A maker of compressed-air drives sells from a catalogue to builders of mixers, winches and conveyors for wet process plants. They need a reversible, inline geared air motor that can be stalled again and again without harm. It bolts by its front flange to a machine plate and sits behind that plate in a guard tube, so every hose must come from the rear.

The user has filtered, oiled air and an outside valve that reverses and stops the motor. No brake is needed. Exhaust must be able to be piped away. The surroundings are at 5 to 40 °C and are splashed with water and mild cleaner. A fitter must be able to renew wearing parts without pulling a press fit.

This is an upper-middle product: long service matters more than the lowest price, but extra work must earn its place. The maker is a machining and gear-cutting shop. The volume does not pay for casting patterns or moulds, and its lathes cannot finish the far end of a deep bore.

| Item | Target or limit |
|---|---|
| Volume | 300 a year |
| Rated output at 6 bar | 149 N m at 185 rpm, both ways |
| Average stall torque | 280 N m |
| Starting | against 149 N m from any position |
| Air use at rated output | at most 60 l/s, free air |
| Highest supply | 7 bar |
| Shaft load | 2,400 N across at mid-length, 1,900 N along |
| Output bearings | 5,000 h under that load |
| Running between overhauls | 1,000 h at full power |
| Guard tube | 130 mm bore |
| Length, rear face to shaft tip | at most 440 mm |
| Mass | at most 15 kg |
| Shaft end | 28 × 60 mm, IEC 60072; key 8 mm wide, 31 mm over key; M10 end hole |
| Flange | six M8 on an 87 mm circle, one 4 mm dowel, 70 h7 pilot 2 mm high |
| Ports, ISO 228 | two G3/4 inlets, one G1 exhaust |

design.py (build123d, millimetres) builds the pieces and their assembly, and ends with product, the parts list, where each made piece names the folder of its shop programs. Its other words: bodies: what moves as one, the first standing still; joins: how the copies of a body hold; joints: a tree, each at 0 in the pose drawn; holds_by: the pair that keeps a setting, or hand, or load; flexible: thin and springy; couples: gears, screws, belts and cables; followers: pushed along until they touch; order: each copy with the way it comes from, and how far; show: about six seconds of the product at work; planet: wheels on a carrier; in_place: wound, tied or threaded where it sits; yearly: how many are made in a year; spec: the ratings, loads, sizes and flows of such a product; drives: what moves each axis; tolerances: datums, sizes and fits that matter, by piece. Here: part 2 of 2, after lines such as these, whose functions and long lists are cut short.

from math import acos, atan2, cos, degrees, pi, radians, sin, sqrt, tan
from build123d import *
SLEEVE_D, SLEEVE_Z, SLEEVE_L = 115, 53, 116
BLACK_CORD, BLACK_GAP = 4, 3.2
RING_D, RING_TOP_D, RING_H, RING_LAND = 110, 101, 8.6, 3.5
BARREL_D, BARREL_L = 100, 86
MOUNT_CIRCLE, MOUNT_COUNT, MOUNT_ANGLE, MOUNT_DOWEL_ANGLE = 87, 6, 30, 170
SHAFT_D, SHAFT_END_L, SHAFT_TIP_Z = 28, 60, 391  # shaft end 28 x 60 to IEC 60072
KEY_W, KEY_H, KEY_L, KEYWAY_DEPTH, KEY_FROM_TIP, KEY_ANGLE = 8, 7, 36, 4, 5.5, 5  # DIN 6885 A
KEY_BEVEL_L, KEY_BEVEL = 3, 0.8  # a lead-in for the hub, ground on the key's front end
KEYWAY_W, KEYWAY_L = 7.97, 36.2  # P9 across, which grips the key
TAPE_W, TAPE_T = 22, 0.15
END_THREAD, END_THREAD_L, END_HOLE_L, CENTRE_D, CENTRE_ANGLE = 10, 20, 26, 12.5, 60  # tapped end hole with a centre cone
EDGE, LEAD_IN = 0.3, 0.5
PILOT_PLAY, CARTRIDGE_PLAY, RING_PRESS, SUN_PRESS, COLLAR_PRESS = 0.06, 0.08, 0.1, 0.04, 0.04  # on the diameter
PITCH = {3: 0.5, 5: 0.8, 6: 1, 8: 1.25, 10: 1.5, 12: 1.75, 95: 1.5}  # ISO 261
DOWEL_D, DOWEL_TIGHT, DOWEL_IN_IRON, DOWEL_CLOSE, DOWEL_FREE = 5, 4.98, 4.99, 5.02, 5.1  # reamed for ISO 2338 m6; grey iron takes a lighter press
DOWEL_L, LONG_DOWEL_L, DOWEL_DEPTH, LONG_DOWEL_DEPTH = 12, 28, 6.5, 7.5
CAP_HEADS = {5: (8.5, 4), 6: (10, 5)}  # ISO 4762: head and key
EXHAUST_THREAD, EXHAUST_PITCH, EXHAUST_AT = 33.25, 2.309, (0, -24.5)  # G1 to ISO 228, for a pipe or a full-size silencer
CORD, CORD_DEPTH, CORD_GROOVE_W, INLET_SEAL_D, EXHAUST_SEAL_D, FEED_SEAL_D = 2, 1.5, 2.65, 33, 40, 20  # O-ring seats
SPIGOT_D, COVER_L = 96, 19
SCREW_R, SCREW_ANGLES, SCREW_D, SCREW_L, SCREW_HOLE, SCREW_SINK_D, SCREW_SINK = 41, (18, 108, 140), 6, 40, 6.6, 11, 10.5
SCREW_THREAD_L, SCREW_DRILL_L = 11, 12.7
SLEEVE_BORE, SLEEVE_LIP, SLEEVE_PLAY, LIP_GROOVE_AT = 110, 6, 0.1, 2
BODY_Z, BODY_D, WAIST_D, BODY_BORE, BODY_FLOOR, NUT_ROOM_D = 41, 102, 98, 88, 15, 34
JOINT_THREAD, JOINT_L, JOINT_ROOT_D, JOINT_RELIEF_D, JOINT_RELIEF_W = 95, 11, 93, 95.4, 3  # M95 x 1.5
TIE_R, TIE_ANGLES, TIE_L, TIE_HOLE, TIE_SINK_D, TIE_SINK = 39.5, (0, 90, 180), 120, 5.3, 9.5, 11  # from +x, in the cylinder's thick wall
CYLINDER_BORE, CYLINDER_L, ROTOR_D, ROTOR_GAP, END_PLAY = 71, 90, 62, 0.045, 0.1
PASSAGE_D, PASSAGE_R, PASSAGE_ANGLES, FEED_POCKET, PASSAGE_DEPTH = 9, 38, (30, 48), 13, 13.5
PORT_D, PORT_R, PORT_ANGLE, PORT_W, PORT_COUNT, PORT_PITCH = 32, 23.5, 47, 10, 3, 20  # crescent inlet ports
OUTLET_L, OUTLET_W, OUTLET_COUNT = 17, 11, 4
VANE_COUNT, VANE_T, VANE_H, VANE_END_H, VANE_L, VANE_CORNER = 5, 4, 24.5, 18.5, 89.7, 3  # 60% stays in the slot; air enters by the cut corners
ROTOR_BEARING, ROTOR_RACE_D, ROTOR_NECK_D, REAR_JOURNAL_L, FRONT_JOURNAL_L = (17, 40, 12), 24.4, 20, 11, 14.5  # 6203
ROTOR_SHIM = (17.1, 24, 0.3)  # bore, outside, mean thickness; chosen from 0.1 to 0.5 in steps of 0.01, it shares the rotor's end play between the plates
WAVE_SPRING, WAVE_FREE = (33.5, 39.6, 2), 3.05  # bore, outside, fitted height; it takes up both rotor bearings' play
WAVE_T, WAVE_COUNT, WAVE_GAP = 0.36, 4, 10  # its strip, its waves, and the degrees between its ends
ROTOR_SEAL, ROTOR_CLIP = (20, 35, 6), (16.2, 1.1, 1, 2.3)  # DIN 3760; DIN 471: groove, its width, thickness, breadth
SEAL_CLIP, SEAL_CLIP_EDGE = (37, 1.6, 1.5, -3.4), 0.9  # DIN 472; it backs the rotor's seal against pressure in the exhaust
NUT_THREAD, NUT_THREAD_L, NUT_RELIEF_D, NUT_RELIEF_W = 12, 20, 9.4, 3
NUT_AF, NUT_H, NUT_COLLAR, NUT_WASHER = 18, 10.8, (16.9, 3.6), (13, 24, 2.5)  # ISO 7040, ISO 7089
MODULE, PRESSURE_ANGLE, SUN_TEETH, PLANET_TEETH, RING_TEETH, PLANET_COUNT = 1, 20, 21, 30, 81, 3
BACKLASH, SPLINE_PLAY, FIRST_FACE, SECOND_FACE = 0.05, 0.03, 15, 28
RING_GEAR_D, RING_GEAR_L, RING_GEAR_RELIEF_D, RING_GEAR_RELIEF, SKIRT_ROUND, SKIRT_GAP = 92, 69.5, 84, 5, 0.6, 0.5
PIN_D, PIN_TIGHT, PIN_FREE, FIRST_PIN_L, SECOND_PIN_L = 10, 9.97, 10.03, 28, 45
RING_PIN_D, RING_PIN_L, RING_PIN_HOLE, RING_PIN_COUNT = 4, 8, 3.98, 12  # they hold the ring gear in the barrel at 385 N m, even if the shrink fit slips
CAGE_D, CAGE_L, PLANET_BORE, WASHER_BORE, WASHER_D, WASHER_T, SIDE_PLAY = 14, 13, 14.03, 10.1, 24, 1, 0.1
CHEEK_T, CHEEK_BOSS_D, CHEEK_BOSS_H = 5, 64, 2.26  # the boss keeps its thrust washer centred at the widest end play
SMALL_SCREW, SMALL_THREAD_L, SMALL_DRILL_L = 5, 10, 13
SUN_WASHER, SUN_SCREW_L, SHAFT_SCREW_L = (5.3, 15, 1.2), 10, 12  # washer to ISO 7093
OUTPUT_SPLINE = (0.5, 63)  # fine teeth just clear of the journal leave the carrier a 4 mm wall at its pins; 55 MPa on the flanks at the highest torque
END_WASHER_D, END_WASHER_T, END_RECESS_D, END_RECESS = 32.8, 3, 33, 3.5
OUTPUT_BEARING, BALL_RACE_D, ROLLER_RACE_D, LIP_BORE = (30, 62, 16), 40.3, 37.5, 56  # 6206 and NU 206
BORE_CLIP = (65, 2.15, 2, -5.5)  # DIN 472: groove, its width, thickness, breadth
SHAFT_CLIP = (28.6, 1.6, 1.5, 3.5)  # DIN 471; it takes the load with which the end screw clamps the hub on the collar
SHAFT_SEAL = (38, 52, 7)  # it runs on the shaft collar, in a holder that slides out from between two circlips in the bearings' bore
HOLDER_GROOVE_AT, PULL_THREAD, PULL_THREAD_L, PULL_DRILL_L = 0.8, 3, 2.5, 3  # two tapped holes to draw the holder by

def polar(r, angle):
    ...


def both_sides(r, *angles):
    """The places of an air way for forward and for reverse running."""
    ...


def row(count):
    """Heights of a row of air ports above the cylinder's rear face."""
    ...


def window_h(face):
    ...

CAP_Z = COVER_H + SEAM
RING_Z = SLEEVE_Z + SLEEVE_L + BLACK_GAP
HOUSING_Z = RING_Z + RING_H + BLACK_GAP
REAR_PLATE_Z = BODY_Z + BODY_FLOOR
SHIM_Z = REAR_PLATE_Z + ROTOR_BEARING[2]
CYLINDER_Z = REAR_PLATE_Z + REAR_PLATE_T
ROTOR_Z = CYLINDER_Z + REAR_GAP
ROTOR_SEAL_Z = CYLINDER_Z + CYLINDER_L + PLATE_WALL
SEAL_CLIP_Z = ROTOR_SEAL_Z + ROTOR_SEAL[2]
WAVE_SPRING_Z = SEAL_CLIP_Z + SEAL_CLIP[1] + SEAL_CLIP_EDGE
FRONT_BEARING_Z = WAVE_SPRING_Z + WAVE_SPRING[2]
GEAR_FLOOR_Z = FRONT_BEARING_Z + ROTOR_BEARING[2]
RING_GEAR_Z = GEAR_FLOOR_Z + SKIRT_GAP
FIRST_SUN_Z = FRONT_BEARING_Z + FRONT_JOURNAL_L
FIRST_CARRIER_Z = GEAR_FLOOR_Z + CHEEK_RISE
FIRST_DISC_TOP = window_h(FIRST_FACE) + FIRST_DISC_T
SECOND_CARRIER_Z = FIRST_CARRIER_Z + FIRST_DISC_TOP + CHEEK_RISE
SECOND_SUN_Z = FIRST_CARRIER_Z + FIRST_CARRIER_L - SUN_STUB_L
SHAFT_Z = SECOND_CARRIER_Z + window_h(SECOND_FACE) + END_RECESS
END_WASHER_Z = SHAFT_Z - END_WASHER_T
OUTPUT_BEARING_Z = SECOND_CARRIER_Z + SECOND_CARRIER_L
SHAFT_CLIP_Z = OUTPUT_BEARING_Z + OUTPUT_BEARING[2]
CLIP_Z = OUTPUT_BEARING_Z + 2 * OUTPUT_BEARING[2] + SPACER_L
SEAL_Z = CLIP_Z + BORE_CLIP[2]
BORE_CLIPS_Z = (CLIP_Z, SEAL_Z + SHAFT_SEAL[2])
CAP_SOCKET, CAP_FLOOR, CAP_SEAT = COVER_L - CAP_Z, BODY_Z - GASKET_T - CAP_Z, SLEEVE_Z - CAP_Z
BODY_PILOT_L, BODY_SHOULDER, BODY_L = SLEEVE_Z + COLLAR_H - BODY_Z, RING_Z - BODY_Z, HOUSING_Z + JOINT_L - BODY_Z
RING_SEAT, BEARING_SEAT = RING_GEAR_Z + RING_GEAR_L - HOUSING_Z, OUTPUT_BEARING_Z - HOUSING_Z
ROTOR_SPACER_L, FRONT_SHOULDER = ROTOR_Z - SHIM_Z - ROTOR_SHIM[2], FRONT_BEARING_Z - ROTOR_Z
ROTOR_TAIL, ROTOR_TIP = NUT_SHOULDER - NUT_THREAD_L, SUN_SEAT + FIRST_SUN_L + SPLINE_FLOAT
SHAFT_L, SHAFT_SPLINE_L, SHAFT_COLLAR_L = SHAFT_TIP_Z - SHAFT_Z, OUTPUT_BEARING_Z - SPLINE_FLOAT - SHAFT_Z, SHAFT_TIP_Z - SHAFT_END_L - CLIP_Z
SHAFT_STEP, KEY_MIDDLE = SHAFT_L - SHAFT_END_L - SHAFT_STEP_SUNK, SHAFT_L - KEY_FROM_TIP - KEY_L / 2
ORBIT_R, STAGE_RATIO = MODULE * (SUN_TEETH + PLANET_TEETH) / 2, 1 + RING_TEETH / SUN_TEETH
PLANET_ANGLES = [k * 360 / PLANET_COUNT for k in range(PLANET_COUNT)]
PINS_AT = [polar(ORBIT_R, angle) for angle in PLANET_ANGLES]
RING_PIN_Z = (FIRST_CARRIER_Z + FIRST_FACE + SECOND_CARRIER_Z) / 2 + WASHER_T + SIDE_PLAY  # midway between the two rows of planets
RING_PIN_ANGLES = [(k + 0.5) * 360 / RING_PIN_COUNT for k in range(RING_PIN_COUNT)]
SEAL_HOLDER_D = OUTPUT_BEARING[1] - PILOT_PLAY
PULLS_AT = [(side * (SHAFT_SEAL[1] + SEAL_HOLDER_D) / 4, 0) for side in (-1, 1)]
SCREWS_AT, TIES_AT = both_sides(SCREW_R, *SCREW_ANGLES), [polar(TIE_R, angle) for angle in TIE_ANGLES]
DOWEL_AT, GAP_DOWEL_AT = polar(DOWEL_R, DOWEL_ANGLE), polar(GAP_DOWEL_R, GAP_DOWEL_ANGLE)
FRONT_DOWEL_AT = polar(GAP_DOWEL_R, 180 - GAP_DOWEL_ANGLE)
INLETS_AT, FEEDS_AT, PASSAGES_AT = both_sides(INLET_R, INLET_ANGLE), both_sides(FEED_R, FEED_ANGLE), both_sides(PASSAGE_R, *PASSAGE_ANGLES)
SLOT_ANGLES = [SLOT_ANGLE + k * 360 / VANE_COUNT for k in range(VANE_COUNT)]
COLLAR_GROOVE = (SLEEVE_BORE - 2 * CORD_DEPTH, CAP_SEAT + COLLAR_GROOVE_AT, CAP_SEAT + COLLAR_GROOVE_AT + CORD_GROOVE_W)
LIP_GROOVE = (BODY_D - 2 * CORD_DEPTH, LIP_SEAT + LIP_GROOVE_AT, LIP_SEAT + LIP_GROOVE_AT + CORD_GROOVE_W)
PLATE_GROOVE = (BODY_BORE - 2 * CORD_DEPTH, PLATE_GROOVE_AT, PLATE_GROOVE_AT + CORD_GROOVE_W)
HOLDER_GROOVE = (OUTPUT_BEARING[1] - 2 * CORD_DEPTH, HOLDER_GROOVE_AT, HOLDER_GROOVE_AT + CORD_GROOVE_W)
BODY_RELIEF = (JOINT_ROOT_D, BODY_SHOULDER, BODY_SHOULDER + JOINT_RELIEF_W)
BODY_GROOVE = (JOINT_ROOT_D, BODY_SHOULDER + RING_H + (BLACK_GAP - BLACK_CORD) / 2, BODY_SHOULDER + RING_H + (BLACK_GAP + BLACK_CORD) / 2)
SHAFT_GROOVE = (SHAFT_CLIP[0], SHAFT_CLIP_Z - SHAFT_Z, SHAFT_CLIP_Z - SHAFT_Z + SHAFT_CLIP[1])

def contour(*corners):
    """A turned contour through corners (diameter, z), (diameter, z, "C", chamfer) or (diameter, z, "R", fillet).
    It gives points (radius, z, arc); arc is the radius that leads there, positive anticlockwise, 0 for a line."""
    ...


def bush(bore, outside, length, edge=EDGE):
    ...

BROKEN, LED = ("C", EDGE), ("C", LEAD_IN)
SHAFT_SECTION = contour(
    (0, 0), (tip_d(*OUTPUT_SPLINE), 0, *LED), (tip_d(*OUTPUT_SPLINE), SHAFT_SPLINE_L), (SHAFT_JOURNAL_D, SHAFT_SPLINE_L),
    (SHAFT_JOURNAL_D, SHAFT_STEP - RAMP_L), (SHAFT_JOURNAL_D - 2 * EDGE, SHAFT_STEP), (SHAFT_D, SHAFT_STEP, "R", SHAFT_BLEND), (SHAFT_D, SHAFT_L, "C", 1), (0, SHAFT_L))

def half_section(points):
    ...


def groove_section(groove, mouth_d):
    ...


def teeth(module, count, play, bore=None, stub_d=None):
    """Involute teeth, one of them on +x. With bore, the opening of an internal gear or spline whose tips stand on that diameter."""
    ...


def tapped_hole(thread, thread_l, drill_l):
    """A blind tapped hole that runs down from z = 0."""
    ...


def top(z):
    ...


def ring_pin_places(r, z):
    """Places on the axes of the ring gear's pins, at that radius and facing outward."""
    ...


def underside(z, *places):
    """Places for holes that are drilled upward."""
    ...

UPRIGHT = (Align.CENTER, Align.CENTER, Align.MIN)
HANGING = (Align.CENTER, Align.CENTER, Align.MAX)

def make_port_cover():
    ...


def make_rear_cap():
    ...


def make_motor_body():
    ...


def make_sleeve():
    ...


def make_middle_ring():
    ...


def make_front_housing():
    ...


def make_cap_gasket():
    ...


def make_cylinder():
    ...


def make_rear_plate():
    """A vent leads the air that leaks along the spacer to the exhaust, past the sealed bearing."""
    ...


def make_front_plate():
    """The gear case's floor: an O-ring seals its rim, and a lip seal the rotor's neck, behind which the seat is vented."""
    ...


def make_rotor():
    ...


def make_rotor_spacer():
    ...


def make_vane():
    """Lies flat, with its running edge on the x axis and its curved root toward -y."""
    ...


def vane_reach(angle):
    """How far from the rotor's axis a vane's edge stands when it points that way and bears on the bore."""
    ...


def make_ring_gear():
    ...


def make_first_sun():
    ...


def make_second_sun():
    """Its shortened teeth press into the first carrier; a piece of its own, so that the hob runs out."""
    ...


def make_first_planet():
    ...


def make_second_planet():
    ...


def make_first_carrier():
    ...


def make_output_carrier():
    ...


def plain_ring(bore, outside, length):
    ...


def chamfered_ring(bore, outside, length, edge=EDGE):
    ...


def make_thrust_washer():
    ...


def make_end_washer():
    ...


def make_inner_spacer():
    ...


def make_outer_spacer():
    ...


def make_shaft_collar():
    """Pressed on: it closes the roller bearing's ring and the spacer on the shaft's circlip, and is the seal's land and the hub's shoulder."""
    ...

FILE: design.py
def make_seal_holder():
    """Slides out of the housing with the shaft seal, and is renewed with it."""
    with BuildPart() as holder:
        revolve(half_section(bush(SHAFT_SEAL[1], SEAL_HOLDER_D, SHAFT_SEAL[2])))
        revolve(groove_section(HOLDER_GROOVE, OUTPUT_BEARING[1]), mode=Mode.SUBTRACT)
        pull_hole = tapped_hole(PULL_THREAD, PULL_THREAD_L, PULL_DRILL_L)
        with Locations(top(SHAFT_SEAL[2])), Locations(*PULLS_AT):
            add(pull_hole, mode=Mode.SUBTRACT)
    return holder.part


def make_output_shaft():
    with BuildPart() as shaft:
        revolve(half_section(SHAFT_SECTION))
        revolve(groove_section(SHAFT_GROOVE, END_WASHER_D), mode=Mode.SUBTRACT)
        with BuildSketch():
            Circle(END_WASHER_D / 2)
            add(teeth(*OUTPUT_SPLINE, SPLINE_PLAY), mode=Mode.SUBTRACT)
        extrude(amount=SHAFT_SPLINE_L, mode=Mode.SUBTRACT)
        with BuildSketch(Plane.XZ.offset(SHAFT_D / 2)), Locations((0, KEY_MIDDLE)):
            SlotOverall(KEYWAY_L, KEYWAY_W, rotation=90)
        extrude(amount=-KEYWAY_DEPTH, mode=Mode.SUBTRACT)
        add(top(SHAFT_L) * tapped_hole(END_THREAD, END_THREAD_L, END_HOLE_L), mode=Mode.SUBTRACT)
        with Locations(top(SHAFT_L)):
            CounterSinkHole(END_THREAD / 2, CENTRE_D / 2, END_THREAD_L, CENTRE_ANGLE)
        add(Rot(180, 0, 0) * tapped_hole(SCREW_D, SCREW_THREAD_L, SCREW_DRILL_L), mode=Mode.SUBTRACT)
    return shaft.part


# Bought parts
def make_key():
    with BuildPart() as key:
        with BuildSketch(Plane.XZ):
            SlotOverall(KEY_L, KEY_W, rotation=90)
        extrude(amount=KEY_H)
        chamfer(key.faces().filter_by(Axis.Y).edges(), EDGE)
        with BuildSketch(Plane.YZ):
            Polygon((-KEY_H, KEY_L / 2 - KEY_BEVEL_L), (KEY_BEVEL - KEY_H, KEY_L / 2), (-KEY_H, KEY_L / 2), align=None)
        extrude(amount=KEY_W, both=True, mode=Mode.SUBTRACT)
    return key.part


def make_tape():
    """One turn of paper tape keeps the key in its keyway until the motor is installed."""
    crest = SHAFT_D / 2 - KEYWAY_DEPTH + KEY_H
    with BuildPart() as tape:
        with BuildSketch():
            for grow, mode in ((TAPE_T, Mode.ADD), (0, Mode.SUBTRACT)):
                r, corner = SHAFT_D / 2 + grow, Vector(KEY_W / 2 - EDGE + grow / 2, -crest - grow)
                x, y = polar(r, degrees(atan2(corner.Y, corner.X) + acos(r / corner.length)))
                with BuildLine():
                    ThreePointArc((x, y), (0, r), (-x, y))
                    Polyline((-x, y), (-corner.X, corner.Y), corner, (x, y))
                make_face(mode=mode)
        extrude(amount=TAPE_W / 2, both=True)
    return tape.part


def make_o_ring(bore, cord):
    with BuildPart() as ring:
        Torus((bore + cord) / 2, cord / 2)
    return ring.part


def make_pin(d, length):
    with BuildPart() as pin:
        Cylinder(d / 2, length, align=UPRIGHT)
        chamfer(pin.edges().filter_by(GeomType.CIRCLE), d / 10)
    return pin.part


def make_cap_screw(d, length):
    head_d, key_af = CAP_HEADS[d]
    with BuildPart() as screw:
        Cylinder(head_d / 2, d, align=UPRIGHT)
        Cylinder(d / 2, length, align=HANGING)
        rims = screw.edges().filter_by(GeomType.CIRCLE).sort_by(Axis.Z)
        chamfer([rims[0], rims[-1]], LEAD_IN)
        with BuildSketch(top(d)):
            RegularPolygon(key_af / 2, 6, major_radius=False)
        extrude(amount=-0.55 * d, mode=Mode.SUBTRACT)
    return screw.part


def make_rotor_nut():
    with BuildPart() as nut:
        with BuildSketch():
            RegularPolygon(NUT_AF / 2, 6, major_radius=False)
        extrude(amount=NUT_H)
        revolve(half_section(contour((0, 0), (NUT_AF + 3, 0, "C", 1.4), (NUT_AF + 3, NUT_H, "C", 1.4), (0, NUT_H))), mode=Mode.INTERSECT)
        with Locations(top(NUT_H)):
            Cylinder(NUT_COLLAR[0] / 2, NUT_COLLAR[1], align=UPRIGHT)
        chamfer(nut.edges().sort_by(Axis.Z)[-1], 1.2)
        Hole(NUT_THREAD / 2)
    return nut.part


def make_inner_ring(bearing, race_d):
    return chamfered_ring(bearing[0], race_d, bearing[2])


def make_outer_ring(bearing, race_d):
    return chamfered_ring(race_d + 0.5, bearing[1], bearing[2])


def make_circlip(groove_d, _groove_w, thickness, breadth):
    with BuildPart() as clip:
        with BuildSketch():
            inner, outer = sorted((groove_d / 2, groove_d / 2 + breadth))
            lug, eye_r = abs(breadth), groove_d / 2 + 0.8 * breadth
            Circle(outer)
            Circle(inner, mode=Mode.SUBTRACT)
            with Locations(*[polar(eye_r, side * degrees(lug / eye_r)) for side in (1, -1)]):
                Circle(0.65 * lug)
                Circle(0.25 * lug, mode=Mode.SUBTRACT)
            with Locations((groove_d / 2, 0)):
                Rectangle(4 * lug, 0.8 * lug, mode=Mode.SUBTRACT)
        extrude(amount=thickness)
    return clip.part


def make_wave_spring():
    """One open turn of waved strip, at its fitted height."""
    bore, outside, height = WAVE_SPRING
    with BuildPart() as spring:
        for angle in range(0, 360, WAVE_GAP):
            rise = (height - WAVE_T) / 2 * sin(radians(WAVE_COUNT * (angle + WAVE_GAP / 2)))
            with BuildSketch(Plane.XZ.rotated((0, 0, angle))), Locations(((bore + outside) / 4, height / 2 + rise)):
                Rectangle((outside - bore) / 2, WAVE_T)
        loft()
    return spring.part


def make_lip_seal(shaft, seat, width):
    """Its lip faces the rear and presses on the shaft."""
    with BuildPart() as seal:
        revolve(half_section(contour(
            (seat - 4, 0), (seat, 0, *LED), (seat, width, *LED), (shaft + 1, width), (shaft + 2, width - 2), (shaft - 0.4, 2),
            (shaft + 2, 1), (shaft + 6, 1), (shaft + 6, width - 2), (seat - 4, width - 2))))
    return seal.part


# Places of the moving parts. With the output carrier at 0, the teeth mesh when first carrier and rotor stand at half a turn.
HALF_TURN = 180
VANE_ANGLES = [HALF_TURN + angle for angle in SLOT_ANGLES]
VANE_Z = CYLINDER_Z + CYLINDER_L / 2
FIRST_ANGLES = [HALF_TURN + angle for angle in PLANET_ANGLES]


def on_axis(z, turn=0):
    return Location((0, 0, z), (0, 0, turn))


def on_pins(angles, *heights):
    """Places on the planets' axes, rolled into mesh with the ring gear."""
    return [Location((*polar(ORBIT_R, angle), z), (0, 0, angle * (1 - RING_TEETH / PLANET_TEETH))) for z in heights for angle in angles]


def vane_place(angle):
    return Plane((*polar(vane_reach(angle), angle), VANE_Z), x_dir=(0, 0, 1), z_dir=(*polar(1, angle + 90), 0)).location


if __name__ == "__main__":
    first_z, second_z = FIRST_CARRIER_Z + WASHER_T + SIDE_PLAY, SECOND_CARRIER_Z + WASHER_T + SIDE_PLAY
    dowel, first_pin, second_pin = make_pin(DOWEL_D, DOWEL_L), make_pin(PIN_D, FIRST_PIN_L), make_pin(PIN_D, SECOND_PIN_L)
    ring_pin = make_pin(RING_PIN_D, RING_PIN_L)
    cap_screw, tie_screw = make_cap_screw(SCREW_D, SCREW_L), make_cap_screw(SMALL_SCREW, TIE_L)
    vane, first_planet, second_planet, thrust_washer = make_vane(), make_first_planet(), make_second_planet(), make_thrust_washer()
    needle_cage, planet_washer = plain_ring(PIN_D, CAGE_D, CAGE_L), plain_ring(WASHER_BORE, WASHER_D, WASHER_T)
    inlet_seal, feed_seal = make_o_ring(INLET_SEAL_D - 2 * CORD, CORD), make_o_ring(FEED_SEAL_D - 2 * CORD, CORD)
    rotor_seats = [on_axis(REAR_PLATE_Z), on_axis(FRONT_BEARING_Z)]
    ball_seat, roller_seat = on_axis(OUTPUT_BEARING_Z), on_axis(CLIP_Z - OUTPUT_BEARING[2])
    dowel_places = [Location((*at, z - DOWEL_L / 2)) for at, z in ((DOWEL_AT, COVER_L), (GAP_DOWEL_AT, CYLINDER_Z), (FRONT_DOWEL_AT, CYLINDER_Z + CYLINDER_L))]
    cage_places = on_pins(FIRST_ANGLES, first_z + (FIRST_FACE - CAGE_L) / 2) + on_pins(PLANET_ANGLES, second_z + LEAD_IN, second_z + SECOND_FACE - CAGE_L - LEAD_IN)
    washer_places = (on_pins(FIRST_ANGLES, FIRST_CARRIER_Z, first_z + FIRST_FACE + SIDE_PLAY)
                     + on_pins(PLANET_ANGLES, SECOND_CARRIER_Z, second_z + SECOND_FACE + SIDE_PLAY))
    key_place = on_axis(SHAFT_Z + KEY_MIDDLE, KEY_ANGLE)
    assembly = Compound(children=[
        on_axis(BODY_Z) * make_motor_body(),  # Motor body-1
        on_axis(CAP_Z) * make_rear_cap(),  # Rear cap-1
        on_axis(0) * make_port_cover(),  # Port cover-1
        on_axis(SLEEVE_Z) * make_sleeve(),  # Sleeve-1
        on_axis(RING_Z) * make_middle_ring(),  # Middle ring-1
        on_axis(HOUSING_Z) * make_front_housing(),  # Front housing-1
        on_axis(RING_Z - BLACK_GAP / 2) * make_o_ring(BODY_D, BLACK_CORD),  # Sleeve O-ring-1
        on_axis(HOUSING_Z - BLACK_GAP / 2) * make_o_ring(JOINT_ROOT_D, BLACK_CORD),  # Barrel O-ring-1
        on_axis(CAP_Z + COLLAR_GROOVE[1] + CORD_GROOVE_W / 2) * make_o_ring(COLLAR_GROOVE[0], CORD),  # Rear O-ring-1
        on_axis(BODY_Z + LIP_GROOVE[1] + CORD_GROOVE_W / 2) * make_o_ring(LIP_GROOVE[0], CORD),  # Front O-ring-1
        on_axis(GEAR_FLOOR_Z - PLATE_GROOVE[1] - CORD_GROOVE_W / 2) * make_o_ring(PLATE_GROOVE[0], CORD),  # Plate O-ring-1
        *[Location((*at, COVER_L - CORD_DEPTH / 2)) * inlet_seal for at in INLETS_AT],  # Inlet O-ring
        *[Location((*at, REAR_PLATE_Z + CORD_DEPTH / 2)) * feed_seal for at in FEEDS_AT],  # Feed O-ring
        Location((*EXHAUST_AT, COVER_L - CORD_DEPTH / 2)) * make_o_ring(EXHAUST_SEAL_D - 2 * CORD, CORD),  # Exhaust O-ring-1
        on_axis(CAP_Z + CAP_FLOOR) * make_cap_gasket(),  # Cap gasket-1
        *[place * cap_screw for place in underside(SCREW_SINK, *SCREWS_AT)],  # Cap screw
        *[place * tie_screw for place in underside(BODY_Z + TIE_SINK, *TIES_AT)],  # Tie screw
        *[place * dowel for place in dowel_places],  # Dowel
        Location((*DOWEL_AT, BODY_Z + (BODY_FLOOR - LONG_DOWEL_L) / 2)) * make_pin(DOWEL_D, LONG_DOWEL_L),  # Cartridge dowel-1
        on_axis(REAR_PLATE_Z) * make_rear_plate(),  # Rear plate-1
        on_axis(CYLINDER_Z) * make_cylinder(),  # Cylinder-1
        Location((0, 0, GEAR_FLOOR_Z), (0, 180, 0)) * make_front_plate(),  # Front plate-1
        on_axis(ROTOR_Z, HALF_TURN) * make_rotor(),  # Rotor-1
        *[vane_place(angle) * vane for angle in VANE_ANGLES],  # Vane
        *[seat * make_inner_ring(ROTOR_BEARING, ROTOR_RACE_D) for seat in rotor_seats],  # Rotor bearing inner
        *[seat * make_outer_ring(ROTOR_BEARING, ROTOR_RACE_D) for seat in rotor_seats],  # Rotor bearing outer
        on_axis(ROTOR_Z - ROTOR_SPACER_L) * make_rotor_spacer(),  # Rotor spacer-1
        on_axis(SHIM_Z) * plain_ring(*ROTOR_SHIM),  # Rotor shim-1
        on_axis(REAR_PLATE_Z - NUT_WASHER[2]) * plain_ring(*NUT_WASHER),  # Nut washer-1
        Location((0, 0, REAR_PLATE_Z - NUT_WASHER[2]), (180, 0, 0)) * make_rotor_nut(),  # Rotor nut-1
        on_axis(ROTOR_SEAL_Z) * make_lip_seal(*ROTOR_SEAL),  # Rotor seal-1
        on_axis(SEAL_CLIP_Z) * make_circlip(*SEAL_CLIP),  # Seal circlip-1
        on_axis(WAVE_SPRING_Z) * make_wave_spring(),  # Wave spring-1
        on_axis(GEAR_FLOOR_Z) * make_circlip(*ROTOR_CLIP),  # Rotor circlip-1
        on_axis(FIRST_SUN_Z, HALF_TURN) * make_first_sun(),  # First sun-1
        on_axis(ROTOR_Z + ROTOR_TIP) * plain_ring(*SUN_WASHER),  # Sun washer-1
        on_axis(ROTOR_Z + ROTOR_TIP + SUN_WASHER[2]) * make_cap_screw(SMALL_SCREW, SUN_SCREW_L),  # Sun screw-1
        on_axis(RING_GEAR_Z) * make_ring_gear(),  # Ring gear-1
        *[place * ring_pin for place in ring_pin_places(BARREL_D / 2 - RING_PIN_L, RING_PIN_Z)],  # Ring pin
        on_axis(FIRST_CARRIER_Z, HALF_TURN) * make_first_carrier(),  # First carrier-1
        on_axis(SECOND_SUN_Z, HALF_TURN) * make_second_sun(),  # Second sun-1
        on_axis(SECOND_CARRIER_Z) * make_output_carrier(),  # Output carrier-1
        *[on_axis(z) * thrust_washer for z in (GEAR_FLOOR_Z, FIRST_CARRIER_Z + FIRST_DISC_TOP)],  # Thrust washer
        *[place * first_planet for place in on_pins(FIRST_ANGLES, first_z)],  # First planet
        *[place * second_planet for place in on_pins(PLANET_ANGLES, second_z)],  # Second planet
        *[place * first_pin for place in on_pins(FIRST_ANGLES, FIRST_CARRIER_Z - CHEEK_T + SIDE_PLAY)],  # First planet pin
        *[place * second_pin for place in on_pins(PLANET_ANGLES, SECOND_CARRIER_Z - CHEEK_T + SIDE_PLAY)],  # Second planet pin
        *[place * needle_cage for place in cage_places],  # Needle cage
        *[place * planet_washer for place in washer_places],  # Planet washer
        on_axis(SHAFT_Z, KEY_ANGLE) * make_output_shaft(),  # Output shaft-1
        on_axis(END_WASHER_Z) * make_end_washer(),  # End washer-1
        Location((0, 0, END_WASHER_Z), (180, 0, 0)) * make_cap_screw(SCREW_D, SHAFT_SCREW_L),  # Shaft screw-1
        ball_seat * make_inner_ring(OUTPUT_BEARING, BALL_RACE_D),  # Output bearing inner-1
        ball_seat * make_outer_ring(OUTPUT_BEARING, BALL_RACE_D),  # Output bearing outer-1
        roller_seat * make_inner_ring(OUTPUT_BEARING, ROLLER_RACE_D),  # Roller bearing inner-1
        roller_seat * make_outer_ring(OUTPUT_BEARING, ROLLER_RACE_D),  # Roller bearing outer-1
        on_axis(SHAFT_CLIP_Z) * make_circlip(*SHAFT_CLIP),  # Shaft circlip-1
        on_axis(SHAFT_CLIP_Z + SHAFT_CLIP[2]) * make_inner_spacer(),  # Inner spacer-1
        on_axis(OUTPUT_BEARING_Z + OUTPUT_BEARING[2]) * make_outer_spacer(),  # Outer spacer-1
        on_axis(CLIP_Z) * make_shaft_collar(),  # Shaft collar-1
        *[on_axis(z) * make_circlip(*BORE_CLIP) for z in BORE_CLIPS_Z],  # Bore circlip
        on_axis(SEAL_Z) * make_lip_seal(*SHAFT_SEAL),  # Shaft seal-1
        on_axis(SEAL_Z) * make_seal_holder(),  # Seal holder-1
        on_axis(SEAL_Z + HOLDER_GROOVE[1] + CORD_GROOVE_W / 2) * make_o_ring(HOLDER_GROOVE[0], CORD),  # Holder O-ring-1
        key_place * Location((0, KEYWAY_DEPTH - SHAFT_D / 2, 0)) * make_key(),  # Key-1
        key_place * make_tape(),  # Key tape-1
    ])


def copies(name, *numbers):
    return [f"{name}-{n}" for n in numbers]


def made(name, material, finish, *threads):
    return {name: {"folder": name.lower().replace(" ", "_"), "material": material, "finish": finish, **({"threads": list(threads)} if threads else {})}}


def joint_thread(male, low, high):
    return {"male": male, "d": JOINT_THREAD, "pitch": PITCH[JOINT_THREAD], "from": [0, 0, low], "to": [0, 0, high]}


def o_ring(bore, cord):
    """Low-temperature NBR, -50 to +100 C: under full load the exhaust runs at about -30 C."""
    return {"bought": f"ORING {bore:g}x{cord:g}", "material": "rubber NBR", "finish": "black rubber"}


def hinge(name, on, at=(0, 0), z=0):
    return {"name": name, "type": "hinge", "on": on, "moves": name, "at": [*at, z], "axis": [0, 0, 1]}


def from_front(travel, *names):
    return {"put": list(names), "from": [0, 0, 1], "travel": travel}


def from_rear(travel, *names):
    return {"put": list(names), "from": [0, 0, -1], "travel": travel}


def from_side(travel, angle, *names):
    return {"put": list(names), "from": [*polar(1, angle), 0], "travel": travel}


def planet_set(name, angle, cages, washers):
    """By its window go a washer, the planet with its cages in its bore, and the second washer."""
    return [{"group": f"{name} set", "steps": [{"put": [name]}, *[from_front(30, cage) for cage in cages]]},
            *[from_side(35, angle, piece) for piece in (washers[0], f"@{name} set", washers[1])]]


ALUMINIUM, ALLOY, CASE, BEARING_STEEL = "aluminium 6061-T6", "alloy steel 42CrMo4", "case-hardening steel 16MnCr5", "bearing steel 100Cr6"
PLANETS, VANES = range(1, PLANET_COUNT + 1), range(1, VANE_COUNT + 1)
RING_PINS = range(1, RING_PIN_COUNT + 1)
CAP_SCREWS, TIE_SCREWS = copies("Cap screw", *range(1, len(SCREWS_AT) + 1)), copies("Tie screw", *range(1, len(TIES_AT) + 1))
RATED_NM, STALL_NM, HIGHEST_NM, RATED_RPM, SUPPLY_BAR, TEST_BAR = 149, 280, 345, 185, 6, 7

product = {
    "name": "Inline geared air motor",
    "yearly": 300,
    "pieces": {
        **made("Motor body", ALUMINIUM, "aluminium", joint_thread(True, BODY_RELIEF[2], BODY_GROOVE[1]), joint_thread(True, BODY_GROOVE[2], BODY_L)),
        **made("Rear cap", ALUMINIUM, "aluminium"),
        **made("Port cover", ALUMINIUM, "aluminium"),
        **made("Sleeve", "stainless steel 304", "brushed stainless steel"),
        **made("Middle ring", ALUMINIUM, "aluminium", joint_thread(False, 0, RING_H)),
        **made("Front housing", "stainless steel 304", "polished stainless steel", joint_thread(False, 0, JOINT_L)),
        **made("Cap gasket", "card", "card"),  # oil-proof aramid fibre jointing, -100 to +150 C, drawn at its clamped thickness
        **made("Rear plate", "cast iron", "cast iron"),
        **made("Cylinder", "cast iron", "cast iron"),
        **made("Front plate", "cast iron", "cast iron"),
        **made("Rotor", ALLOY, "steel"),
        **made("Rotor spacer", ALLOY, "steel"),
        **made("Vane", "phenolic laminate", "#7a4a26 plastic"),
        **made("Ring gear", ALLOY, "steel"),  # cut from stock tempered to 30 HRC: 610 MPa on the flanks at the highest torque, against 700
        **made("First sun", CASE, "steel"),
        **made("Second sun", CASE, "steel"),
        **made("First planet", CASE, "steel"),
        **made("Second planet", CASE, "steel"),
        **made("First carrier", ALLOY, "steel"),
        **made("Output carrier", ALLOY, "steel"),
        **made("Thrust washer", "phosphor bronze", "bronze"),
        **made("Output shaft", "stainless steel 420", "stainless steel"),
        **made("Shaft collar", "stainless steel 420", "stainless steel"),
        **made("Seal holder", "stainless steel 304", "stainless steel"),
        **made("End washer", ALLOY, "steel"),
        **made("Inner spacer", ALLOY, "steel"),
        **made("Outer spacer", ALLOY, "steel"),
        "Sleeve O-ring": o_ring(BODY_D, BLACK_CORD),
        "Barrel O-ring": o_ring(JOINT_ROOT_D, BLACK_CORD),
        "Rear O-ring": o_ring(COLLAR_GROOVE[0], CORD),
        "Front O-ring": o_ring(LIP_GROOVE[0], CORD),
        "Holder O-ring": o_ring(HOLDER_GROOVE[0], CORD),

        "Inlet O-ring": o_ring(INLET_SEAL_D - 2 * CORD, CORD),
        "Plate O-ring": o_ring(PLATE_GROOVE[0], CORD),
        "Feed O-ring": o_ring(FEED_SEAL_D - 2 * CORD, CORD),
        "Exhaust O-ring": o_ring(EXHAUST_SEAL_D - 2 * CORD, CORD),
        "Cap screw": {"bought": f"ISO4762 M{SCREW_D}x{SCREW_L}", "material": "stainless steel 304", "finish": "stainless steel"},
        "Sun screw": {"bought": f"ISO4762 M{SMALL_SCREW}x{SUN_SCREW_L}"},
        "Shaft screw": {"bought": f"ISO4762 M{SCREW_D}x{SHAFT_SCREW_L}"},
        "Tie screw": {"bought": f"ISO4762 M{SMALL_SCREW}x{TIE_L}"},
        "Rotor nut": {"bought": f"ISO7040 M{NUT_THREAD}"},
        "Rotor shim": {"bought": "precision shim ring 17 x 24 x 0.3, selected from 0.1 to 0.5 in steps of 0.01", "material": "spring steel", "finish": "steel", "grams": 0.5},
        "Nut washer": {"bought": f"ISO7089 M{NUT_THREAD}"},
        "Wave spring": {"bought": f"bearing preload wave spring for a 40 bore, free length {WAVE_FREE}, 98 N at {WAVE_SPRING[2]}", "material": "stainless spring steel 301",
                        "finish": "stainless steel", "grams": 1.3},
        "Sun washer": {"bought": "large washer ISO 7093 5.3 x 15 x 1.2", "material": "steel", "finish": "steel", "grams": 1.5},
        "Dowel": {"bought": f"ISO2338 {DOWEL_D}x{DOWEL_L}"},
        "Cartridge dowel": {"bought": f"ISO2338 {DOWEL_D}x{LONG_DOWEL_L}"},
        "Ring pin": {"bought": f"ISO2338 {RING_PIN_D}x{RING_PIN_L}", "material": "stainless steel 304", "finish": "stainless steel"},
        "First planet pin": {"bought": "hardened ground dowel pin ISO 8734 10 x 28", "material": BEARING_STEEL, "finish": "steel", "grams": 17},
        "Second planet pin": {"bought": "hardened ground dowel pin ISO 8734 10 x 45", "material": BEARING_STEEL, "finish": "steel", "grams": 27},
        "Needle cage": {"bought": "needle roller bearing cage K 10 x 14 x 13", "material": BEARING_STEEL, "finish": "steel", "grams": 4.6},
        "Planet washer": {"bought": "hardened thrust washer AS 1024, 10 x 24 x 1", "material": BEARING_STEEL, "finish": "blackened steel", "grams": 3},
        "Rotor bearing inner": {"bought": "ball bearing 6203-2RS, 17 x 40 x 12", "material": BEARING_STEEL, "finish": "steel", "grams": 20},
        "Rotor bearing outer": {"bought": "ball bearing 6203-2RS, 17 x 40 x 12", "material": BEARING_STEEL, "finish": "steel", "grams": 45},
        "Output bearing inner": {"bought": "ball bearing 6206-2RS, 30 x 62 x 16", "material": BEARING_STEEL, "finish": "steel", "grams": 65},
        "Output bearing outer": {"bought": "ball bearing 6206-2RS, 30 x 62 x 16", "material": BEARING_STEEL, "finish": "steel", "grams": 135},
        "Roller bearing inner": {"bought": "cylindrical roller bearing NU 206 E, 30 x 62 x 16", "material": BEARING_STEEL, "finish": "steel", "grams": 48},
        "Roller bearing outer": {"bought": "cylindrical roller bearing NU 206 E, 30 x 62 x 16", "material": BEARING_STEEL, "finish": "steel", "grams": 152},
        "Rotor circlip": {"bought": "circlip DIN 471 17 x 1", "material": "spring steel", "finish": "blackened steel", "grams": 0.8, "flexible": True},
        "Seal circlip": {"bought": "circlip DIN 472 35 x 1.5", "material": "spring steel", "finish": "blackened steel", "grams": 3.5, "flexible": True},
        "Shaft circlip": {"bought": "circlip DIN 471 30 x 1.5", "material": "spring steel", "finish": "blackened steel", "grams": 3.3, "flexible": True},
        "Bore circlip": {"bought": "circlip DIN 472 62 x 2", "material": "stainless spring steel 301", "finish": "stainless steel", "grams": 11, "flexible": True},
        "Rotor seal": {"bought": "rotary shaft lip seal 20 x 35 x 6, low-temperature FKM, pressure type with a dust lip", "material": "rubber FKM", "finish": "black rubber", "grams": 7},
        "Shaft seal": {"bought": "rotary shaft lip seal 38 x 52 x 7 FKM", "material": "rubber FKM", "finish": "black rubber", "grams": 15},
        "Key": {"bought": "parallel key DIN 6885 A 8 x 7 x 36, hardened and tempered to 40 HRC", "material": "stainless steel 420", "finish": "stainless steel", "grams": 15},
        "Key tape": {"bought": "paper masking tape 22 wide", "material": "paper", "finish": "#dcdad2 paint", "grams": 0.3, "flexible": True},
    },
    "bodies": {  # thrust and planet washers are free to creep round
        "housing": ["Motor body-1", "Front housing-1"],
        "output": ["Output shaft-1", "Key-1", "Key tape-1", "Shaft collar-1", "Shaft circlip-1", "Inner spacer-1", "Output bearing inner-1", "Roller bearing inner-1",
                   "Output carrier-1", "End washer-1", "Shaft screw-1", "Thrust washer-2",
                   *copies("Second planet pin", *PLANETS), *copies("Planet washer", *range(7, 13)), *copies("Needle cage", *range(4, 10))],
        "first carrier": ["First carrier-1", "Second sun-1", "Thrust washer-1",
                          *copies("First planet pin", *PLANETS), *copies("Planet washer", *range(1, 7)), *copies("Needle cage", *PLANETS)],
        "rotor": ["Rotor-1", "Rotor nut-1", "Nut washer-1", "Rotor spacer-1", "Rotor shim-1", "Rotor circlip-1", *copies("Rotor bearing inner", 1, 2),
                  "First sun-1", "Sun washer-1", "Sun screw-1"],
        **{f"first planet {n}": [f"First planet-{n}"] for n in PLANETS},
        **{f"second planet {n}": [f"Second planet-{n}"] for n in PLANETS},
        **{f"vane {n}": [f"Vane-{n}"] for n in VANES},
    },
    "joins": [
        ["Dowel-1", "Port cover-1", "press"], ["Dowel-2", "Cylinder-1", "press"], ["Dowel-3", "Cylinder-1", "press"], ["Cartridge dowel-1", "Motor body-1", "press"],
        ["Shaft seal-1", "Seal holder-1", "press"], ["Rotor seal-1", "Front plate-1", "press"],
        ["Ring gear-1", "Front housing-1", "press"],  # shrunk in at 180 C, with retaining compound
        *[[pin, piece, "press"] for pin in copies("Ring pin", *RING_PINS) for piece in ("Front housing-1", "Ring gear-1")],  # in retaining compound, which seals them
        ["Key-1", "Output shaft-1", "press"],  # a P9 transition fit
        ["Second sun-1", "First carrier-1", "press"], ["Key tape-1", "Output shaft-1", "glue"],
        *[[pin, "First carrier-1", "press"] for pin in copies("First planet pin", *PLANETS)],
        *[[pin, "Output carrier-1", "press"] for pin in copies("Second planet pin", *PLANETS)],
        ["Rotor bearing inner-2", "Rotor-1", "press"],
        *[[ring, "Output shaft-1", "press"] for ring in ("Output bearing inner-1", "Roller bearing inner-1", "Shaft collar-1")],
        # Threadlocker; the middle ring stays on the body for good
        ["Middle ring-1", "Motor body-1", "glue"], ["Sun screw-1", "Rotor-1", "glue"], ["Shaft screw-1", "Output shaft-1", "glue"],
        *[[screw, "Motor body-1", "glue"] for screw in CAP_SCREWS],
    ],
    "tolerances": {  # the ring gear's shrink fit stays tight in the hot stainless barrel, which grows more than the ring
        "Front housing": {"features": [{"at": [RING_GEAR_D / 2, 0, RING_SEAT / 2], "size": "JS7"}]},
        "Ring gear": {"features": [{"at": [(RING_GEAR_D + RING_PRESS) / 2, 0, RING_GEAR_L / 2], "size": "js6"}]},
    },
    "joints": [
        hinge("output", "housing", z=OUTPUT_BEARING_Z),
        hinge("first carrier", "housing", z=FIRST_CARRIER_Z),
        hinge("rotor", "housing", z=VANE_Z),
        *[hinge(f"first planet {n}", "first carrier", polar(ORBIT_R, angle), FIRST_CARRIER_Z + window_h(FIRST_FACE) / 2) for n, angle in zip(PLANETS, FIRST_ANGLES)],
        *[hinge(f"second planet {n}", "output", at, SECOND_CARRIER_Z + window_h(SECOND_FACE) / 2) for n, at in zip(PLANETS, PINS_AT)],
        *[{"name": f"vane {n}", "type": "slide", "on": "rotor", "moves": f"vane {n}", "at": [*polar(ROTOR_D / 2, angle), VANE_Z], "axis": [*polar(1, angle), 0],
           "range": [vane_reach(90) - vane_reach(angle), vane_reach(270) - vane_reach(angle)], "holds_by": "load"} for n, angle in zip(VANES, VANE_ANGLES)],
    ],
    "couples": [
        *[{"follows": f"second planet {n}", "drive": "output", "ratio": -RING_TEETH / PLANET_TEETH, "between": [f"Second planet-{n}", "Ring gear-1"], "planet": True} for n in PLANETS],
        {"follows": "first carrier", "drive": "output", "ratio": STAGE_RATIO, "between": ["Second sun-1", "Second planet-1"], "planet": True},
        *[{"follows": f"first planet {n}", "drive": "first carrier", "ratio": -RING_TEETH / PLANET_TEETH, "between": [f"First planet-{n}", "Ring gear-1"], "planet": True} for n in PLANETS],
        {"follows": "rotor", "drive": "first carrier", "ratio": STAGE_RATIO, "between": ["First sun-1", "First planet-1"], "planet": True},
    ],
    # Inlet air under its root presses each vane on the bore with 108 N at 6 bar, from the start; at speed its own mass adds 60 N.
    "followers": [{"joint": f"vane {n}", "between": [f"Vane-{n}", "Cylinder-1"], "toward": 1} for n in VANES],
    # Supply: dry, oiled air at 6 bar, from an outside 5/3 valve to either inlet. There are no electrics, brake or encoder.
    # Five chambers a turn fill to 19.4 cm3 and expand to 25.3: with leakage, 52 l/s at 4,365 rpm.
    # The stalled rotor gives 8.2 to 15.1 N m by the vanes' angle, and 12.3 on average, which is the drive's peak.
    # Its speed is that at rated torque; with no load it doubles
    "drives": [{"joint": "output", "by": ["Cylinder-1", "Rotor-1"], "rated": RATED_NM, "peak": STALL_NM, "speed": RATED_RPM * 6, "brake": False}],
    "order": [  # threaded pieces turn as they travel
        {"group": "front end", "steps": [
            {"put": ["Front plate-1"]},
            from_front(25, "Rotor seal-1"),
            from_front(20, "Seal circlip-1"),
            from_front(20, "Wave spring-1"),
            from_front(15, "Plate O-ring-1")]},
        {"group": "liner", "steps": [{"put": ["Cylinder-1"]}, from_rear(15, "Dowel-2"), from_front(15, "Dowel-3")]},
        {"group": "cartridge", "steps": [
            {"put": ["Rotor-1"]},
            from_front(55, "@front end"),
            from_front(45, "Rotor bearing inner-2", "Rotor bearing outer-2"),
            from_front(30, "Rotor circlip-1"),
            from_front(30, "First sun-1"),
            from_front(10, "Sun washer-1"),
            from_front(20, "Sun screw-1"),
            *[from_side(30, angle, f"Vane-{n}") for n, angle in zip(VANES, VANE_ANGLES)],  # oiled, they stay in their slots
            from_rear(140, "@liner"),
            from_rear(45, "Rotor spacer-1"),
            from_rear(45, "Rear plate-1"),
            from_rear(40, "Rotor shim-1"),  # chosen on a gauge with this plate, bearing and spacer under 98 N, so that the spacer stands the rear gap above the plate's face
            from_rear(40, "Rotor bearing inner-1", "Rotor bearing outer-1"),
            from_rear(25, "Nut washer-1"),
            from_rear(25, "Rotor nut-1"),  # the wave spring now holds the cartridge together
            from_rear(10, *copies("Feed O-ring", 1, 2))]},
        {"group": "first stage", "steps": [
            {"put": ["First carrier-1"]},
            from_front(20, "Second sun-1"),
            *[step for n, angle in zip(PLANETS, FIRST_ANGLES)
              for step in planet_set(f"First planet-{n}", angle, copies("Needle cage", n), copies("Planet washer", n, n + 3))],
            from_rear(35, *copies("First planet pin", *PLANETS))]},
        {"group": "second stage", "steps": [
            {"put": ["Output carrier-1"]},
            from_front(20, "Output shaft-1"),
            from_rear(45, "End washer-1"),
            from_rear(55, "Shaft screw-1"),
            *[step for n, angle in zip(PLANETS, PLANET_ANGLES)
              for step in planet_set(f"Second planet-{n}", angle, copies("Needle cage", n + 3, n + 6), copies("Planet washer", n + 6, n + 9))],
            from_rear(50, *copies("Second planet pin", *PLANETS))]},
        {"group": "motor", "steps": [
            {"put": ["Motor body-1"]},
            from_rear(30, "Cartridge dowel-1"),
            from_front(30, "Middle ring-1"),
            from_front(20, "Barrel O-ring-1"),
            from_front(165, "@cartridge"),
            from_rear(140, *TIE_SCREWS)]},
        {"put": ["Front housing-1"]},
        from_rear(85, "Ring gear-1"),
        # Barrel and ring are now drilled and reamed through together, and the burrs taken off the teeth.
        *[from_side(15, angle, f"Ring pin-{n}") for n, angle in zip(RING_PINS, RING_PIN_ANGLES)],
        from_front(70, "Output bearing inner-1", "Output bearing outer-1"),
        from_rear(215, "@second stage"),
        from_front(120, "Shaft circlip-1"),  # pushed down the journal by a cone and sleeve
        from_front(120, "Inner spacer-1", "Outer spacer-1"),
        from_front(95, "Roller bearing inner-1", "Roller bearing outer-1"),
        from_front(85, "Bore circlip-1"),
        from_front(85, "Shaft collar-1"),
        {"group": "seal set", "steps": [{"put": ["Seal holder-1"]}, from_front(15, "Shaft seal-1"), from_rear(15, "Holder O-ring-1")]},
        from_front(80, "@seal set"),
        from_front(75, "Bore circlip-2"),
        # From here the housing is bolted down by its flange, gear end up, and what lies loose in it is not moved again until the motor shuts it in.
        from_rear(45, "Thrust washer-2"),
        from_rear(80, "@first stage"),
        from_rear(20, "Thrust washer-1"),  # both stages and the rollers are packed with grease
        # On anti-seize paste to 200 N m, with a hook spanner in the body: the ring gear seats on the body's nose with 12 kN.
        # The thread carries only the motor's 15 N m, and comes undone the same way for new vanes or grease.
        from_rear(45, "@motor"),
        from_rear(140, "Sleeve O-ring-1"),
        from_rear(135, "Front O-ring-1"),
        from_rear(140, "Sleeve-1"),
        from_rear(15, "Cap gasket-1"),
        {"group": "cap", "steps": [{"put": ["Rear cap-1"]}, from_front(15, "Rear O-ring-1")]},
        from_rear(30, "@cap"),
        {"group": "cover", "steps": [{"put": ["Port cover-1"]}, from_front(15, "Dowel-1"), from_front(10, *copies("Inlet O-ring", 1, 2), "Exhaust O-ring-1")]},
        from_rear(25, "@cover"),
        from_rear(70, *CAP_SCREWS),
        from_side(15, KEY_ANGLE - 90, "Key-1"),
        {"put": ["Key tape-1"], "in_place": "wound"},
    ],
    "show": [{"move": {"output": 360}, "seconds": 4, "steady": True}, {"move": {"output": 180}, "seconds": 2, "steady": True}],
    "spec": {
        "size": [SLEEVE_D, SLEEVE_D, SHAFT_TIP_Z],
        "grams": 13500,
        "mates": [["Port cover-1", "G3/4"], ["Port cover-1", "G1"], ["Front housing-1", f"PCD {MOUNT_CIRCLE}"], ["Output shaft-1", "M10"]],
        "loads": [{"joint": "output", "newton_metres": HIGHEST_NM},
                  {"on": "Output shaft-1", "newtons": 2400, "way": [1, 0, 0], "at": [0, 0, SHAFT_TIP_Z - SHAFT_END_L / 2]},
                  {"on": "Output shaft-1", "newtons": 1900, "way": [0, 0, -1], "at": [0, 0, SHAFT_TIP_Z]},
                  {"in": "Cylinder-1", "bar": TEST_BAR}, {"in": "Sleeve-1", "bar": TEST_BAR}],
        # Each flow ends at the vanes, which carry the air across as the rotor turns. A bore is the width of one of several ways
        # side by side: 127 mm2 in all for an inlet, and 460 at the least for the exhaust
        "flows": [*[{"of": "air", "bar": SUPPLY_BAR, "in": [*inlet, 3], "out": [*port, VANE_Z], "bore": PASSAGE_D}
                    for inlet, port in zip(INLETS_AT, both_sides(PASSAGE_R, PORT_ANGLE))],
                  {"of": "air", "bar": 1, "in": [*polar(CYLINDER_BORE / 2, 280), CYLINDER_Z + row(OUTLET_COUNT)[0]], "out": [*EXHAUST_AT, 3],
                   "bore": (SLEEVE_BORE - WAIST_D) / 2}],
    },
}
